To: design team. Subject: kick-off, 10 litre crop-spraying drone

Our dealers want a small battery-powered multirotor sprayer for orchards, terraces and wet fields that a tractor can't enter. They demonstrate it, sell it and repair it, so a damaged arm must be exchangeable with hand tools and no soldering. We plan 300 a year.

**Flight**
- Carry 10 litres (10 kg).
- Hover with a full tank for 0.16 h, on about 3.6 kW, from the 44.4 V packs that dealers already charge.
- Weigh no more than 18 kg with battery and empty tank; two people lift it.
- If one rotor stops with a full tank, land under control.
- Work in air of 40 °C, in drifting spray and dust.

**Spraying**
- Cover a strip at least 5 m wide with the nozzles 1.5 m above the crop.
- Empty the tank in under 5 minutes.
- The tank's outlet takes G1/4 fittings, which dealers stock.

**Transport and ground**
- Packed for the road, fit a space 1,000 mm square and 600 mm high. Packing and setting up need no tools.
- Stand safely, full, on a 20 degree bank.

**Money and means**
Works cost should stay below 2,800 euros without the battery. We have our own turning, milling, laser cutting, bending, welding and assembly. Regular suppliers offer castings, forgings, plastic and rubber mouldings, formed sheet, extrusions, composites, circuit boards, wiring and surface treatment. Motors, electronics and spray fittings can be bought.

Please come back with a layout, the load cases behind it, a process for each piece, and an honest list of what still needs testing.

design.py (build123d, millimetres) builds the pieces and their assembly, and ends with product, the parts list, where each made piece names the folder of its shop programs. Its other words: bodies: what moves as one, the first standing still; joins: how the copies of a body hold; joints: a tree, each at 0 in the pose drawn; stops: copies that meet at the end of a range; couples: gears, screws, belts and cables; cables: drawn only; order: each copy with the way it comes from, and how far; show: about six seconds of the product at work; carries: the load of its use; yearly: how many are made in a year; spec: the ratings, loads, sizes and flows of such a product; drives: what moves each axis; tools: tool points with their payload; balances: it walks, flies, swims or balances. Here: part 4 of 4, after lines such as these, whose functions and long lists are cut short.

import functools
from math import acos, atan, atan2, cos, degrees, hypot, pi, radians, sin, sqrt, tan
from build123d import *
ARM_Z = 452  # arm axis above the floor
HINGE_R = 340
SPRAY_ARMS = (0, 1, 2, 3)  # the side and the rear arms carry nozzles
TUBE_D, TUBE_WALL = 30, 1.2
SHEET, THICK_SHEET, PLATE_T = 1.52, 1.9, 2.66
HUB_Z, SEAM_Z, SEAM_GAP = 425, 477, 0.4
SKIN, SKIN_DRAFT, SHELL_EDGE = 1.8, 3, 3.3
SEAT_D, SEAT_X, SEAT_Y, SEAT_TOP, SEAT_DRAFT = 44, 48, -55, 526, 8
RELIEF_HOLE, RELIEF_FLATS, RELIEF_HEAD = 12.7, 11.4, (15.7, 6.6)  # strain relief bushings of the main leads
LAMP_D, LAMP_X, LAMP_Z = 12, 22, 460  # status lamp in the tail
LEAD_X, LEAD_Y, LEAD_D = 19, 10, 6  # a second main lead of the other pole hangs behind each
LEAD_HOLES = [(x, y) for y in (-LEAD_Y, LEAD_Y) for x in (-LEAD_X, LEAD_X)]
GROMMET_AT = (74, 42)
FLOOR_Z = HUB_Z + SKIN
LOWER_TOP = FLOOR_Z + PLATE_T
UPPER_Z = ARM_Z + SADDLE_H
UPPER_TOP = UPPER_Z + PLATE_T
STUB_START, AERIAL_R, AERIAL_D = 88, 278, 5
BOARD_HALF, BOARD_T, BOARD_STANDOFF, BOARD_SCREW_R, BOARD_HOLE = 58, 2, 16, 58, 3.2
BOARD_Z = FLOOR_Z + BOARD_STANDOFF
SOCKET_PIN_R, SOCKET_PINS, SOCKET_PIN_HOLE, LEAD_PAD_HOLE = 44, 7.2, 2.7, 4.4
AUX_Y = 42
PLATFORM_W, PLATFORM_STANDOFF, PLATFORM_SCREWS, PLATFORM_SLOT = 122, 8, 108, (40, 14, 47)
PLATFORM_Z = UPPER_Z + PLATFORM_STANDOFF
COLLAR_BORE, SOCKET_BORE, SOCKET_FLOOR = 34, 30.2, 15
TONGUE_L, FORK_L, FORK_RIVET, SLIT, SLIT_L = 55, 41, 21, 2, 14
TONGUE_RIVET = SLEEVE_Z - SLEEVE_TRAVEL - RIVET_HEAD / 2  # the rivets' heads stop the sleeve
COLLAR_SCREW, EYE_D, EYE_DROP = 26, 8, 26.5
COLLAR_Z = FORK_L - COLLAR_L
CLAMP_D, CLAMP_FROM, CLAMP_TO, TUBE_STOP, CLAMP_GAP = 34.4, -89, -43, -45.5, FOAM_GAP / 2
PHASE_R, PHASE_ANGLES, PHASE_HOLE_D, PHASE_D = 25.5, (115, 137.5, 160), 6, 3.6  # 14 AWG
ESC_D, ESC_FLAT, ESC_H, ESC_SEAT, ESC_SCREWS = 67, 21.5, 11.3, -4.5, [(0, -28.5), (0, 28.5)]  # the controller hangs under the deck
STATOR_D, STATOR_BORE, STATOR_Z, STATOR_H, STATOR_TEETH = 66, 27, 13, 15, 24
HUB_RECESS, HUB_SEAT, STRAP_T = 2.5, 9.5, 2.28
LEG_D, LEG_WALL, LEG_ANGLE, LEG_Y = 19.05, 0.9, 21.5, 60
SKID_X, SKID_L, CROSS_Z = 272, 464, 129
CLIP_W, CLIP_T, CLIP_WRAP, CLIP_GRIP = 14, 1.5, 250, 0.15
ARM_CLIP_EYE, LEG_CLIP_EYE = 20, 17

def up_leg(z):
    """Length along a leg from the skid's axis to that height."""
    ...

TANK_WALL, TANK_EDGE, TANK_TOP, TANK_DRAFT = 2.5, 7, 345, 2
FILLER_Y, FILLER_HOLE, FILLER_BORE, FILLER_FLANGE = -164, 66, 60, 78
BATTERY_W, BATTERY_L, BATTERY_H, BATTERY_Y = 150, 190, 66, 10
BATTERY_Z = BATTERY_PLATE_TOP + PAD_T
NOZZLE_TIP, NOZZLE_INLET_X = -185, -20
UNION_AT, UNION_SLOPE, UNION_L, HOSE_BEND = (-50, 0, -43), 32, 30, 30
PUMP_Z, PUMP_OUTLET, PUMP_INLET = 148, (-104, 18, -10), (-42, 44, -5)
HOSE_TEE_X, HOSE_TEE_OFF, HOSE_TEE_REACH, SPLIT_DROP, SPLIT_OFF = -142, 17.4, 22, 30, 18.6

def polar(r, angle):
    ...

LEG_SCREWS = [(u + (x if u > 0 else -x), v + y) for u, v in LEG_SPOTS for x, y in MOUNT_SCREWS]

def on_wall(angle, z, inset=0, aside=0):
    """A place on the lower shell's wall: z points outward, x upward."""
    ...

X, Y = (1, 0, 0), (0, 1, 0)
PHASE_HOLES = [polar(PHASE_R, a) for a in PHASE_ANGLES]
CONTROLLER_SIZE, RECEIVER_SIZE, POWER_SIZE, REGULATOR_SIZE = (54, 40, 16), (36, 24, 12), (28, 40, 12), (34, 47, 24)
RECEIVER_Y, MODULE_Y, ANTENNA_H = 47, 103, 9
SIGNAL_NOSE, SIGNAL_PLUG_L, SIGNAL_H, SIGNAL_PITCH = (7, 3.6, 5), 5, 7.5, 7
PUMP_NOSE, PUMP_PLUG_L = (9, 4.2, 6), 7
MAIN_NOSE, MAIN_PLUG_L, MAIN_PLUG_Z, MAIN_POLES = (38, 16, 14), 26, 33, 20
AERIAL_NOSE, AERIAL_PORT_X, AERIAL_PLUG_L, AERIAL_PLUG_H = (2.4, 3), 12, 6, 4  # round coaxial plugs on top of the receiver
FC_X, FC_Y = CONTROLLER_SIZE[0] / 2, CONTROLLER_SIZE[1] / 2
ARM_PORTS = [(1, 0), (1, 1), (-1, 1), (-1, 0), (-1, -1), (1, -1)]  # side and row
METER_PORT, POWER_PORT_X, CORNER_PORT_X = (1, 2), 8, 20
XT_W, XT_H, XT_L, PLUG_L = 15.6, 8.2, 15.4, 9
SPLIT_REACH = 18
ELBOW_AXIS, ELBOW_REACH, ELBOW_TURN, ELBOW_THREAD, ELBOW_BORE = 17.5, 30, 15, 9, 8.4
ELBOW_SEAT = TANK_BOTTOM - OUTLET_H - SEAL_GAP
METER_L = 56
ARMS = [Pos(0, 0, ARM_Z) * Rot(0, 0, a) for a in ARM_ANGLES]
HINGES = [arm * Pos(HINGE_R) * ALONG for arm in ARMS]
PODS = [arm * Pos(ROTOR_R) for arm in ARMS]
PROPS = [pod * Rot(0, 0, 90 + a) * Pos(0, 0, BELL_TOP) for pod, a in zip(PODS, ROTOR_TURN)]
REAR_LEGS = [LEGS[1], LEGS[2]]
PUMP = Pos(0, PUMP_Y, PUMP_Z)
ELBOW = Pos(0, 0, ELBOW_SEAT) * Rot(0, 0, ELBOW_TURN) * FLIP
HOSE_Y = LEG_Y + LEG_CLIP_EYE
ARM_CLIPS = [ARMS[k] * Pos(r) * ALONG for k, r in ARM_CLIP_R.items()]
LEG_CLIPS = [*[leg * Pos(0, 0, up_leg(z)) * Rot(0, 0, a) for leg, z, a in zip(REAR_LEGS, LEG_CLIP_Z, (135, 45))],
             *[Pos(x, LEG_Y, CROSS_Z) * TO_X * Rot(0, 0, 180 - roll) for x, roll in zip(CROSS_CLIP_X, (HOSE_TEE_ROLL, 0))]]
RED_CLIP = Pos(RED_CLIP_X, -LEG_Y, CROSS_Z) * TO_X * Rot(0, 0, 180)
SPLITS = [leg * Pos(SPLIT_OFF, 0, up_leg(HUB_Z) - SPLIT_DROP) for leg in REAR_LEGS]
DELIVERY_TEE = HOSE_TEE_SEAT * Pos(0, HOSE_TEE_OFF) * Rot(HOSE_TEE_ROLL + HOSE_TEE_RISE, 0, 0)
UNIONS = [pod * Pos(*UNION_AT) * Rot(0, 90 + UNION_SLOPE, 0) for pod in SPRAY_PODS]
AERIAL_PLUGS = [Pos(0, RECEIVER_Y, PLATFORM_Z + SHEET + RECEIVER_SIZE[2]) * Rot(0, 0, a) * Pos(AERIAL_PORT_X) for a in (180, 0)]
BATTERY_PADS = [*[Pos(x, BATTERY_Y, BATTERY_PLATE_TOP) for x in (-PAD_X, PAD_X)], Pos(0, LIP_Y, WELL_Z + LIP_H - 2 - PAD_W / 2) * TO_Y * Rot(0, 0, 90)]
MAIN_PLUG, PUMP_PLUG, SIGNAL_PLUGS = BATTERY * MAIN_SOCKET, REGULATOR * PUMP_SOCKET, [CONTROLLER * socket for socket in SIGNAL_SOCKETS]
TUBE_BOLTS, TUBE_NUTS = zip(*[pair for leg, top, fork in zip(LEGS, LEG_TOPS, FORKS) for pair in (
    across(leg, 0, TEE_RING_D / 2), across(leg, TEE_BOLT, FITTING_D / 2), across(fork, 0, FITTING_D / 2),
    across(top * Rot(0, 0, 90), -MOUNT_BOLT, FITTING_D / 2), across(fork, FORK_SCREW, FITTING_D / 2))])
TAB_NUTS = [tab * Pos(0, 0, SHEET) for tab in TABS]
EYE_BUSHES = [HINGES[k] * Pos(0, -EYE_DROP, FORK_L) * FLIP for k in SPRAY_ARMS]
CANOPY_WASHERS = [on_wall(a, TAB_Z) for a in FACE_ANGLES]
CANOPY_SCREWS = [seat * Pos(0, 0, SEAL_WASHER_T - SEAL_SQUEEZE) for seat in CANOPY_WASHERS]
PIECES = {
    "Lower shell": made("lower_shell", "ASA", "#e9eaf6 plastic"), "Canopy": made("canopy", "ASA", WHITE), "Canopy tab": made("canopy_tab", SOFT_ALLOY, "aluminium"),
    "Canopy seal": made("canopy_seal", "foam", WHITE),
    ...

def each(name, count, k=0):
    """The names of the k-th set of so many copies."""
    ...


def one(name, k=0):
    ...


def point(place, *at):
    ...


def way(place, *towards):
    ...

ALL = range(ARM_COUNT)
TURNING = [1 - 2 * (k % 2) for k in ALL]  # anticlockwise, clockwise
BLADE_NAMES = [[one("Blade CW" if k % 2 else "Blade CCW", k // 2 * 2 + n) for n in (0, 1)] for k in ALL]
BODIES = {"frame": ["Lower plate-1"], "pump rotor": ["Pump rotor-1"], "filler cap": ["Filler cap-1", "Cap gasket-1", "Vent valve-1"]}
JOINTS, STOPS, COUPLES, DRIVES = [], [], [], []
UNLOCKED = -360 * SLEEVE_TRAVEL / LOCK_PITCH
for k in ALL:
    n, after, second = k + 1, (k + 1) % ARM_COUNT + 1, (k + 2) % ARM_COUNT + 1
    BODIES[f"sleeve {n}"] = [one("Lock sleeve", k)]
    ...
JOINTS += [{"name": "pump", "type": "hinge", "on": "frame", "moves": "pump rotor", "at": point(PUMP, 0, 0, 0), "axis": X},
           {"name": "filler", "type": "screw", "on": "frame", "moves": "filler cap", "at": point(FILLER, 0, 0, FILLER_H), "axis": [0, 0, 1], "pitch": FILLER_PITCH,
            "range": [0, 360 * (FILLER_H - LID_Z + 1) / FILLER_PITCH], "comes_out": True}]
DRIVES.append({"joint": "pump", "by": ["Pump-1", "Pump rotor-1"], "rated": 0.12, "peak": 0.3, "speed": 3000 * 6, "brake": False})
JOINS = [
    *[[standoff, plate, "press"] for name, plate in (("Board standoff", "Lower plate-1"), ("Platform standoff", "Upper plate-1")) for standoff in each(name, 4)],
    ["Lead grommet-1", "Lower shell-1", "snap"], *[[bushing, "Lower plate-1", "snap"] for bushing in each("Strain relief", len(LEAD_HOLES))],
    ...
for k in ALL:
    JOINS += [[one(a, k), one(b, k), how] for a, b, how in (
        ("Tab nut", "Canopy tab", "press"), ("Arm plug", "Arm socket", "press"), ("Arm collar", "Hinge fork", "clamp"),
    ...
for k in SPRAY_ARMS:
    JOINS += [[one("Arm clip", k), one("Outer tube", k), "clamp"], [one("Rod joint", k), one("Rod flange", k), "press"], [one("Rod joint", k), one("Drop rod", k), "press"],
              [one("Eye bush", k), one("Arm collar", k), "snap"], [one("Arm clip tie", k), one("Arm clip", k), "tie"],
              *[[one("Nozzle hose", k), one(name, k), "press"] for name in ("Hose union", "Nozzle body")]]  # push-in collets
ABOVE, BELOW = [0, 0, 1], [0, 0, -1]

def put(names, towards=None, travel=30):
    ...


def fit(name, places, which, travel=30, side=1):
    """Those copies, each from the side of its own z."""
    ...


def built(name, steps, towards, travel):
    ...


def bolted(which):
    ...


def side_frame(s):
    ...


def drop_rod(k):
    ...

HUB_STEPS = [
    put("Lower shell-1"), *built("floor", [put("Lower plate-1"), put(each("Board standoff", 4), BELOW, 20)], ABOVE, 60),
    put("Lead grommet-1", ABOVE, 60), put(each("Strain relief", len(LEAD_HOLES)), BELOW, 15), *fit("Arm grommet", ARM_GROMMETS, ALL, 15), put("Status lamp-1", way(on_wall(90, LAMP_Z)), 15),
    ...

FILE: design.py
ORDER = [
    put("Tank-1"), put(each("Rail insert", 4) + each("Tank insert", 4), ABOVE, 50), put(each("Tank insert", 4, 1), BELOW, 60), put("Filler neck-1", ABOVE, 10), put("Outlet boss-1", BELOW, 10),
    *built("outlet", [put("Outlet elbow-1"), put("Outlet seal-1", ABOVE, 12), put("Strainer-1", ABOVE, 12)], BELOW, 55),
    *built("pump unit", [put(["Pump-1", "Pump rotor-1"]), put("Flow meter-1", X, 20)], BELOW, 60), put(each("Pump screw", 4), BELOW, 70),
    *built("battery tray", [put("Battery plate-1"), *fit("Battery pad", BATTERY_PADS, range(len(BATTERY_PADS)), 10)], ABOVE, 40), put(each("Battery plate screw", 4), ABOVE, 45), put(each("Cross tube", 2), BELOW, 50),
    *side_frame(0), *side_frame(1), *bolted(range(4, len(TUBE_BOLTS), 5)), put(each("Slot washer", 4), ABOVE), put(each("Rail screw", 4), ABOVE),
    *built("hub", HUB_STEPS, ABOVE, 30), put(each("Leg screw", len(LEG_SCREWS)), ABOVE, 65), put("Pump plug-1", ABOVE, 10),
    *built("avionics", [put("Platform-1"), put(["Flight controller-1", "Receiver-1"], ABOVE)], ABOVE, 20), put(each("Platform screw", 4), ABOVE), put(each("Aerial", 2), BELOW, 10), put(each("Aerial plug", 2), ABOVE, 10),
    *fit("Signal plug", SIGNAL_PLUGS, range(len(SIGNAL_PLUGS)), 8),
    *built("cover", [put("Canopy-1"), *[step for k in ALL for step in built(f"tab {k + 1}", [put(one("Canopy tab", k)), *fit("Tab nut", TAB_NUTS, [k], 6)], BELOW, 30)],
                     put("Canopy seal-1", BELOW, 50), put(each("Satellite antenna", 2), BELOW, 60)], ABOVE, 60),
    *fit("Canopy washer", CANOPY_WASHERS, ALL, 15), *fit("Canopy screw", CANOPY_SCREWS, ALL, 15),
    put(each("Rod flange", 4), BELOW), put(each("Rod screw", 8), BELOW), *[step for k in SPRAY_ARMS for step in drop_rod(k)],
    *fit("Eye bush", EYE_BUSHES, SPRAY_ARMS, 20, side=-1), put(each("Arm clip", 4), BELOW), *[put(one("Leg clip", n), way(clip, 0, -1, 0), 22) for n, clip in enumerate(LEG_CLIPS)], put("Red clip-1", way(RED_CLIP, 0, -1, 0), 22),
    put("Delivery tee-1", BELOW), *[put(one("Branch tee", n), way(tee, 1, 0, -1), 20) for n, tee in enumerate(SPLITS)],
    {"put": ["Cross tube tie-1", *each("Leg tie", 2), *each("Arm clip tie", 4), *each("Leg clip tie", 4)], "in_place": "tied"},
    put(each("Propeller hub", 6), ABOVE), put(each("Hub screw", 24), ABOVE), put(each("Pivot bush", 12), ABOVE), put(each("Blade washer", 12), ABOVE), put(sum(BLADE_NAMES, []), ABOVE), put(each("Blade wave washer", 12), ABOVE),
    put(each("Propeller strap", 6), ABOVE), put(each("Strap screw", 12), ABOVE), put(each("Pivot screw", 12), ABOVE),
    put("Battery-1", Y, 260), {"put": each("Battery strap", 2), "in_place": "wound"}, put("Battery plug-1", Y, 20),
    *built("cap", [put("Filler cap-1"), put("Cap gasket-1", BELOW), put("Vent valve-1", ABOVE, 15)], ABOVE, 25)]


# ---------------------------------------------------------------- cables and hoses, mostly
# Main rail: 12S battery, 44.4 V (50.4 V full), 82 A hovering, 270 A for two seconds; a keyed anti-spark plug, which is the isolator, and two 6 mm2 silicone leads a pole to the distribution board.
#   The leads run as two go-and-return pairs of opposite sense, so that their fields cancel at the compasses.
#   The pack's own protection guards this rail; there is no fuse in it, for one that blew would drop the machine. A diode clamps surges at 82 V, and all that hangs on the rail bears 100 V.
# Rotors 1 to 6: XT60 socket of the board, two 12 AWG wires (14 A hovering, 45 A peak) in one braided sleeve inside the arm, 80 A controller in the pod, three 14 AWG phase wires to the stator.
#   The controller finds the rotor's angle from the windings; there are no encoders or brakes. Its command comes from the flight controller by a signal lead with a keyed plug.
# 12 V rail: pump regulator, 6 A, from a fused outlet of the board; a two-core lead with a keyed plug to the pump, a signal lead from the flight controller.
# 5 V rail: power module, 3 A, from the other fused outlet; it feeds the flight controller and, through keyed plugs on it, satellite antennas, lamp and flow meter, and the receiver.
# Stop: the pilot disarms by radio, which cuts the six controllers and the pump; so does a lost link after landing.
def spots(body, place, *rows):
    """Rows of x, y, z and direction in that place."""
    return [[body, point(place, *row[:3]), way(place, *row[3:])] for row in rows]


def fixed(*rows):
    return spots("frame", Location(), *rows)


def cable(d, finish, through):
    return {"d": d, "finish": finish, "through": through}


RED, SOOT, GREY, HOSE = "#c8202a plastic", "black rubber", "#b4b4b8 plastic", "clear"
SIGNAL_Z, SLOT_X, BOARD_TOP = PLATFORM_Z + SHEET + SIGNAL_H, PLATFORM_SLOT[2], BOARD_Z + BOARD_T
PORT_X, PORT_Y = FC_X + SIGNAL_PLUG_L, FC_Y + SIGNAL_PLUG_L
SLEEVED_D, SLACK_R, SLACK_STEP = 9, 8.5, 20


def through_arm(k, y, z, phase, pod_y):
    """From the stub, between the rivets and through the hinge, to the controller in the pod; a loose coil in the outer tube pays out 40 mm for the fold."""
    coil = [(HINGE_R + FORK_L + 30 + SLACK_STEP * n, *polar(SLACK_R, a), SLACK_STEP / radians(90), *polar(SLACK_R, a + 90)) for n in range(11) for a in [phase + 90 * n]]
    return (spots("frame", ARMS[k], (STUB_START + 50, y, z, 1, 0, 0), (HINGE_R + TONGUE_RIVET, y, z, 1, 0, 0), (HINGE_R - SOCKET_FLOOR, y, z, 1, 0, 0))
            + spots(f"arm {k + 1}", ARMS[k], (HINGE_R + SOCKET_FLOOR, y, z, 1, 0, 0), (HINGE_R + FORK_L, y, z, 1, 0, 0), *coil)
            + spots(f"arm {k + 1}", PODS[k], (TUBE_STOP - 5, pod_y, -4, 1, 0, 0), (-sqrt(ESC_D ** 2 / 4 - pod_y ** 2), pod_y, -4, 1, 0, 0)))


def down_slot(side, row):
    """From a plug in the flight controller's side down through the platform."""
    y = row * SIGNAL_PITCH
    return fixed((side * PORT_X, y, SIGNAL_Z, side, 0, 0), (side * (SLOT_X - 8), y, SIGNAL_Z, side, 0, 0), (side * SLOT_X, y, PLATFORM_Z + 1, 0, 0, -1), (side * SLOT_X, y, UPPER_Z, 0, 0, -1))


def main_lead(x, y):
    """From the board, close beside its return over the battery, and round to its pole of the plug."""
    plus, rear = x * y < 0, y > 0
    over, end_y, end_z = HUB_Z - 31 + rear * LEAD_D, BATTERY_Y + BATTERY_L / 2 + MAIN_PLUG_L, BATTERY_Z + MAIN_PLUG_Z + (0.5 - rear) * LEAD_D
    pole, bow = MAIN_POLES * (plus - 0.5), (over - end_z) / 2 + (rear and plus) * LEAD_D
    return cable(LEAD_D, RED if plus else SOOT, fixed((x, y, BOARD_Z, 0, 0, -1), (x, y, FLOOR_Z - RELIEF_HEAD[1], 0, 0, -1), (x, y + FLOOR_Z - RELIEF_HEAD[1] - over, over, 0, 1, 0), (x, end_y, over, 0, 1, 0),
                                                      ((x + pole) / 2, end_y + 4 + bow, (over + end_z) / 2, pole - x, 0, end_z - over), (pole, end_y + 4, end_z, 0, -1, 0), (pole, end_y, end_z, 0, -1, 0)))


CABLES = [main_lead(x, y) for x, y in LEAD_HOLES]

for k, (side, row) in enumerate(ARM_PORTS):
    CABLES.append(cable(SLEEVED_D, SOOT, spots("frame", ARMS[k], (SOCKET_PIN_R + XT_L + PLUG_L, 0, BOARD_TOP + XT_H / 2 - ARM_Z, 1, 0, 0)) + through_arm(k, -2.5, -1.5, 225, 2)))
    middle = fixed((side * (SLOT_X - 2), row * 34, ARM_Z + 14, -side * 0.4, row, 0)) if row else []
    CABLES.append(cable(2, GREY, down_slot(side, row) + middle + spots("frame", ARMS[k], (STUB_START - 4, -5, 7, 1, 0, -0.1)) + through_arm(k, -4, 5, 45, -6)))
    CABLES += [cable(PHASE_D, SOOT, spots(f"arm {k + 1}", PODS[k], (x, y, ESC_SEAT, 0, 0, 1), (x, y, STATOR_Z - 2, 0, 0, 1))) for x, y in PHASE_HOLES]
for s, top in ((-1, LOWER_TOP + POWER_SIZE[2]), (1, LOWER_TOP + REGULATOR_SIZE[2])):
    for finish, x in ((RED, 2.5), (SOOT, -2.5)):
        CABLES.append(cable(2, finish, fixed((x, s * AUX_Y, BOARD_TOP, 0, 0, 1), (x, s * AUX_Y, ARM_Z + 6, 0, 0, 1), (x, s * 54, ARM_Z + 18, 0, s, 0), (x, s * 78, ARM_Z + 18, 0, s, 0),
                                             (x, s * 90, ARM_Z + 6, 0, 0, -1), (x, s * 90, top, 0, 0, -1))))
    port = POWER_PORT_X if s < 0 else CORNER_PORT_X
    CABLES.append(cable(3 if s < 0 else 2, GREY, fixed((8, s * 116, top, 0, 0, 1), (8, s * 116, UPPER_TOP, 0, 0, 1), (8 if s < 0 else 17, s * 101, SIGNAL_Z, 0.3 * (s > 0), -s, 0),
                                                       (port, s * 62, SIGNAL_Z, 0, -s, 0), (port, s * PORT_Y, SIGNAL_Z, 0, -s, 0))))
    # A loop in each antenna's lead lets the canopy be lifted off and its plug be pulled
    CABLES.append(cable(2.5, SOOT, fixed((s * SEAT_X, SEAT_Y, SEAT_TOP - SKIN - ANTENNA_H, 0, 0, -1), (s * 62, -50, SIGNAL_Z + 10, s, 0.2, -0.2), (s * 82, -68, SIGNAL_Z + 4, 0, -1, 0), (s * 60, -90, SIGNAL_Z, -s, 0, 0),
                                         (s * 28, -74, SIGNAL_Z, -s, 2, 0), (s * CORNER_PORT_X, -45, SIGNAL_Z, 0, 1, 0), (s * CORNER_PORT_X, -PORT_Y, SIGNAL_Z, 0, 1, 0))))
    stub = ARMS[4 if s < 0 else 5]
    CABLES.append(cable(1.5, SOOT, spots("frame", stub, (AERIAL_R, 0, 3.5 - TUBE_D / 2, -0.3, 0, 1), (AERIAL_R - 14, s * 5, -9, -1, 0, 0), (STUB_START + 30, s * 9, -6, -1, 0, 0), (STUB_START - 4, s * 10, 0, -1, 0, 0.2))
                        + fixed((s * (SLOT_X + 3), -34, ARM_Z + 9, 0, 1, 0.3), (s * (SLOT_X + 3), -15, UPPER_Z, 0, 0, 1), (s * (SLOT_X + 3), -15, SIGNAL_Z - 4, 0, 0, 1),
                                (s * (SLOT_X + 3), 0, SIGNAL_Z + 6, 0, 1, 0)) + spots("frame", AERIAL_PLUGS[s > 0], (AERIAL_PLUG_L, 0, AERIAL_PLUG_H / 2, -1, 0, 0))))
CABLES += [cable(1.4, finish, fixed((x, RECEIVER_Y - RECEIVER_SIZE[1] / 2, SIGNAL_Z, 0, -1, 0), (x, FC_Y, SIGNAL_Z, 0, -1, 0))) for finish, x in ((SOOT, -2.5), (RED, 0), (GREY, 2.5))]
CABLES.append(cable(2, GREY, spots("frame", on_wall(90, LAMP_Z, aside=LAMP_X), (0, 0, -10, 0, 0, -1))
                    + fixed((-LAMP_X, 122, UPPER_Z, 0, 0, 1), *[(-CORNER_PORT_X, y, SIGNAL_Z, 0, -1, 0) for y in (104, 62, PORT_Y)])))


def up_to_hub(aside, shift):
    """Along the rear cross tube, up behind the right leg and in through the grommet."""
    x, y = GROMMET_AT
    return (fixed(*[(along, LEG_Y + 30 + aside, CROSS_Z, 1, 0, 0) for along in (125, 195 + aside)])
            + spots("frame", REAR_LEGS[0], (aside, 30 + aside, up_leg(160), 0, 0, 1), *[(aside, 22, up_leg(z), 0, 0, 1) for z in (240, 310, 380)])
            + fixed((98 + aside / 2, 68 - aside / 2, 400, -1, -1, 0.1), (x + shift, y - shift, HUB_Z - 4, 0, 0, 1), (x + shift, y - shift, LOWER_TOP + 18, 0, 0, 1)))


CABLES.append(cable(4, RED, spots("frame", PUMP, (44, 0, 12, 1, 0, 0)) + up_to_hub(-3, -1.1)
                    + fixed((52, 56, ARM_Z + 18, -1, 0.8, 0), (24, 78, ARM_Z + 18, -1, 0.8, 0), (-2, 106, ARM_Z + 19, -0.5, 1, 0)) + spots("frame", PUMP_PLUG, (0, 0, PUMP_PLUG_L, 0, 0, -1))))
CABLES.append(cable(2.5, SOOT, spots("frame", PUMP * Pos(*PUMP_INLET), (METER_L / 2 + 6, 4, 17, 1, 0, 0)) + fixed((72, 134, 150, 1, -1, -0.5)) + up_to_hub(3, 1.4)
                    + fixed((62, 27, ARM_Z + 12, -1, -0.8, 0.1)) + [[body, at, [-v for v in towards]] for body, at, towards in down_slot(*METER_PORT)[::-1]]))

# Liquid: tank, strainer, elbow, flow meter, pump, tee, up both rear legs, branch tees, four arms, unions, nozzles; 2.4 l/min at 3 bar.
ELBOW_Z = ELBOW_SEAT - ELBOW_AXIS
CABLES.append(cable(12, HOSE, spots("frame", ELBOW, (ELBOW_REACH, 0, ELBOW_AXIS, 1, 0, 0)) + fixed((76, 66, ELBOW_Z, 0, 1, 0), (76, 94, ELBOW_Z + 4, 0, 1, 0.3))
                    + spots("frame", PUMP * Pos(*PUMP_INLET), (METER_L, 0, 0, -1, 0, 0))))
CABLES.append(cable(12, HOSE, spots("frame", PUMP, (*PUMP_OUTLET, -1, 0, 0)) + spots("frame", DELIVERY_TEE, (0, HOSE_TEE_REACH, 0, 0, -1, 0))))
CLIP_EYES = [spots("frame", clip, *[(0, -LEG_CLIP_EYE, end * CLIP_W / 2, 0, 0, 1) for end in (-1, 1)]) for clip in LEG_CLIPS]
for n, s in enumerate((1, -1)):
    start = spots("frame", DELIVERY_TEE, (s * HOSE_TEE_REACH, 0, 0, s, 0, 0))
    low = CLIP_EYES[2] + CLIP_EYES[3] + fixed((168, HOSE_Y + 1, CROSS_Z, 1, 0, 0)) if s > 0 else fixed((-190, HOSE_Y, CROSS_Z + 1, -1, 0.2, 1))
    CABLES.append(cable(8, HOSE, start + low + fixed((s * 216, HOSE_Y + 2, 175, 0, 0, 1)) + CLIP_EYES[n] + spots("frame", SPLITS[n], (0, 0, -SPLIT_REACH, 0, 0, 1))))
for k in SPRAY_ARMS:
    (x, y, z), end, arm = point(SPLITS[k // 2], 0, 0, 0), (-1, 1, 1, -1)[k], f"arm {k + 1}"
    CABLES.append(cable(6, HOSE, fixed((x, y + end * SPLIT_REACH, z, 0, end, 0)) + spots("frame", ARMS[k], (210 if end < 0 else 260, 0, -31, 1, 0, 0), (HINGE_R - 40, 0, -28, 1, 0, 0))
                        + spots(arm, HINGES[k], *[(0, -EYE_DROP, at, 0, 0, 1) for at in (COLLAR_Z, FORK_L)]) + spots(arm, ARM_CLIPS[k], *[(0, -ARM_CLIP_EYE, e * CLIP_W / 2, 0, 0, 1) for e in (-1, 1)])
                        + spots(arm, PODS[k], (-105, 0, -23, 1, 0, -0.08)) + spots(arm, UNIONS[k], (0, 0, -UNION_L / 2, 0, 0, 1))))


def blades_at(angle):
    return {f"blade {k + 1}{letter}": side * angle for k in ALL for letter, side in (("a", 1), ("b", -1))}


product = {
    "name": "Six-rotor crop spraying drone, 10 litres", "yearly": 300, "pieces": PIECES, "bodies": BODIES, "joins": JOINS, "joints": JOINTS, "stops": STOPS, "couples": COUPLES, "drives": DRIVES,
    "tools": [{"on": "Tank-1", "at": [0, -14, 240], "payload_kg": 10}], "balances": True, "cables": CABLES, "order": ORDER,
    "carries": [{"on": ["Tank-1"], "newtons": 100}],
    "show": [{"move": blades_at(90), "seconds": 1},
             {"move": {**{f"rotor {k + 1}": TURNING[k] * 2160 for k in ALL}, "pump": 3600}, "seconds": 3, "steady": True},
             {"move": {**blades_at(0), **{f"lock {k + 1}.turn": UNLOCKED for k in ALL}}, "seconds": 1},
             {"move": {f"fold {k + 1}": 110 for k in ALL}, "seconds": 1.5}],
    "spec": {"grams": 14200, "size": [1478, 1290, 526], "volts": 44.4, "watts": 3600, "run_hours": 0.16, "mates": [["Outlet boss-1", "G1/4"]],
             "loads": [{"on": "Propeller hub-1", "newtons": 93, "way": ABOVE, "at": point(PROPS[0], 0, 0, HUB_SEAT)}],
             "flows": [{"of": "water", "bar": 0, "in": [0, FILLER_Y, TANK_TOP + 10], "out": point(ELBOW, ELBOW_REACH - 4, 0, ELBOW_AXIS), "bore": 3},
                       {"of": "water", "bar": 3, "in": point(UNIONS[0], 0, 0, 2 - UNION_L / 2), "out": point(PODS[0], 0, 0, NOZZLE_TIP + 2), "bore": 1}]}}
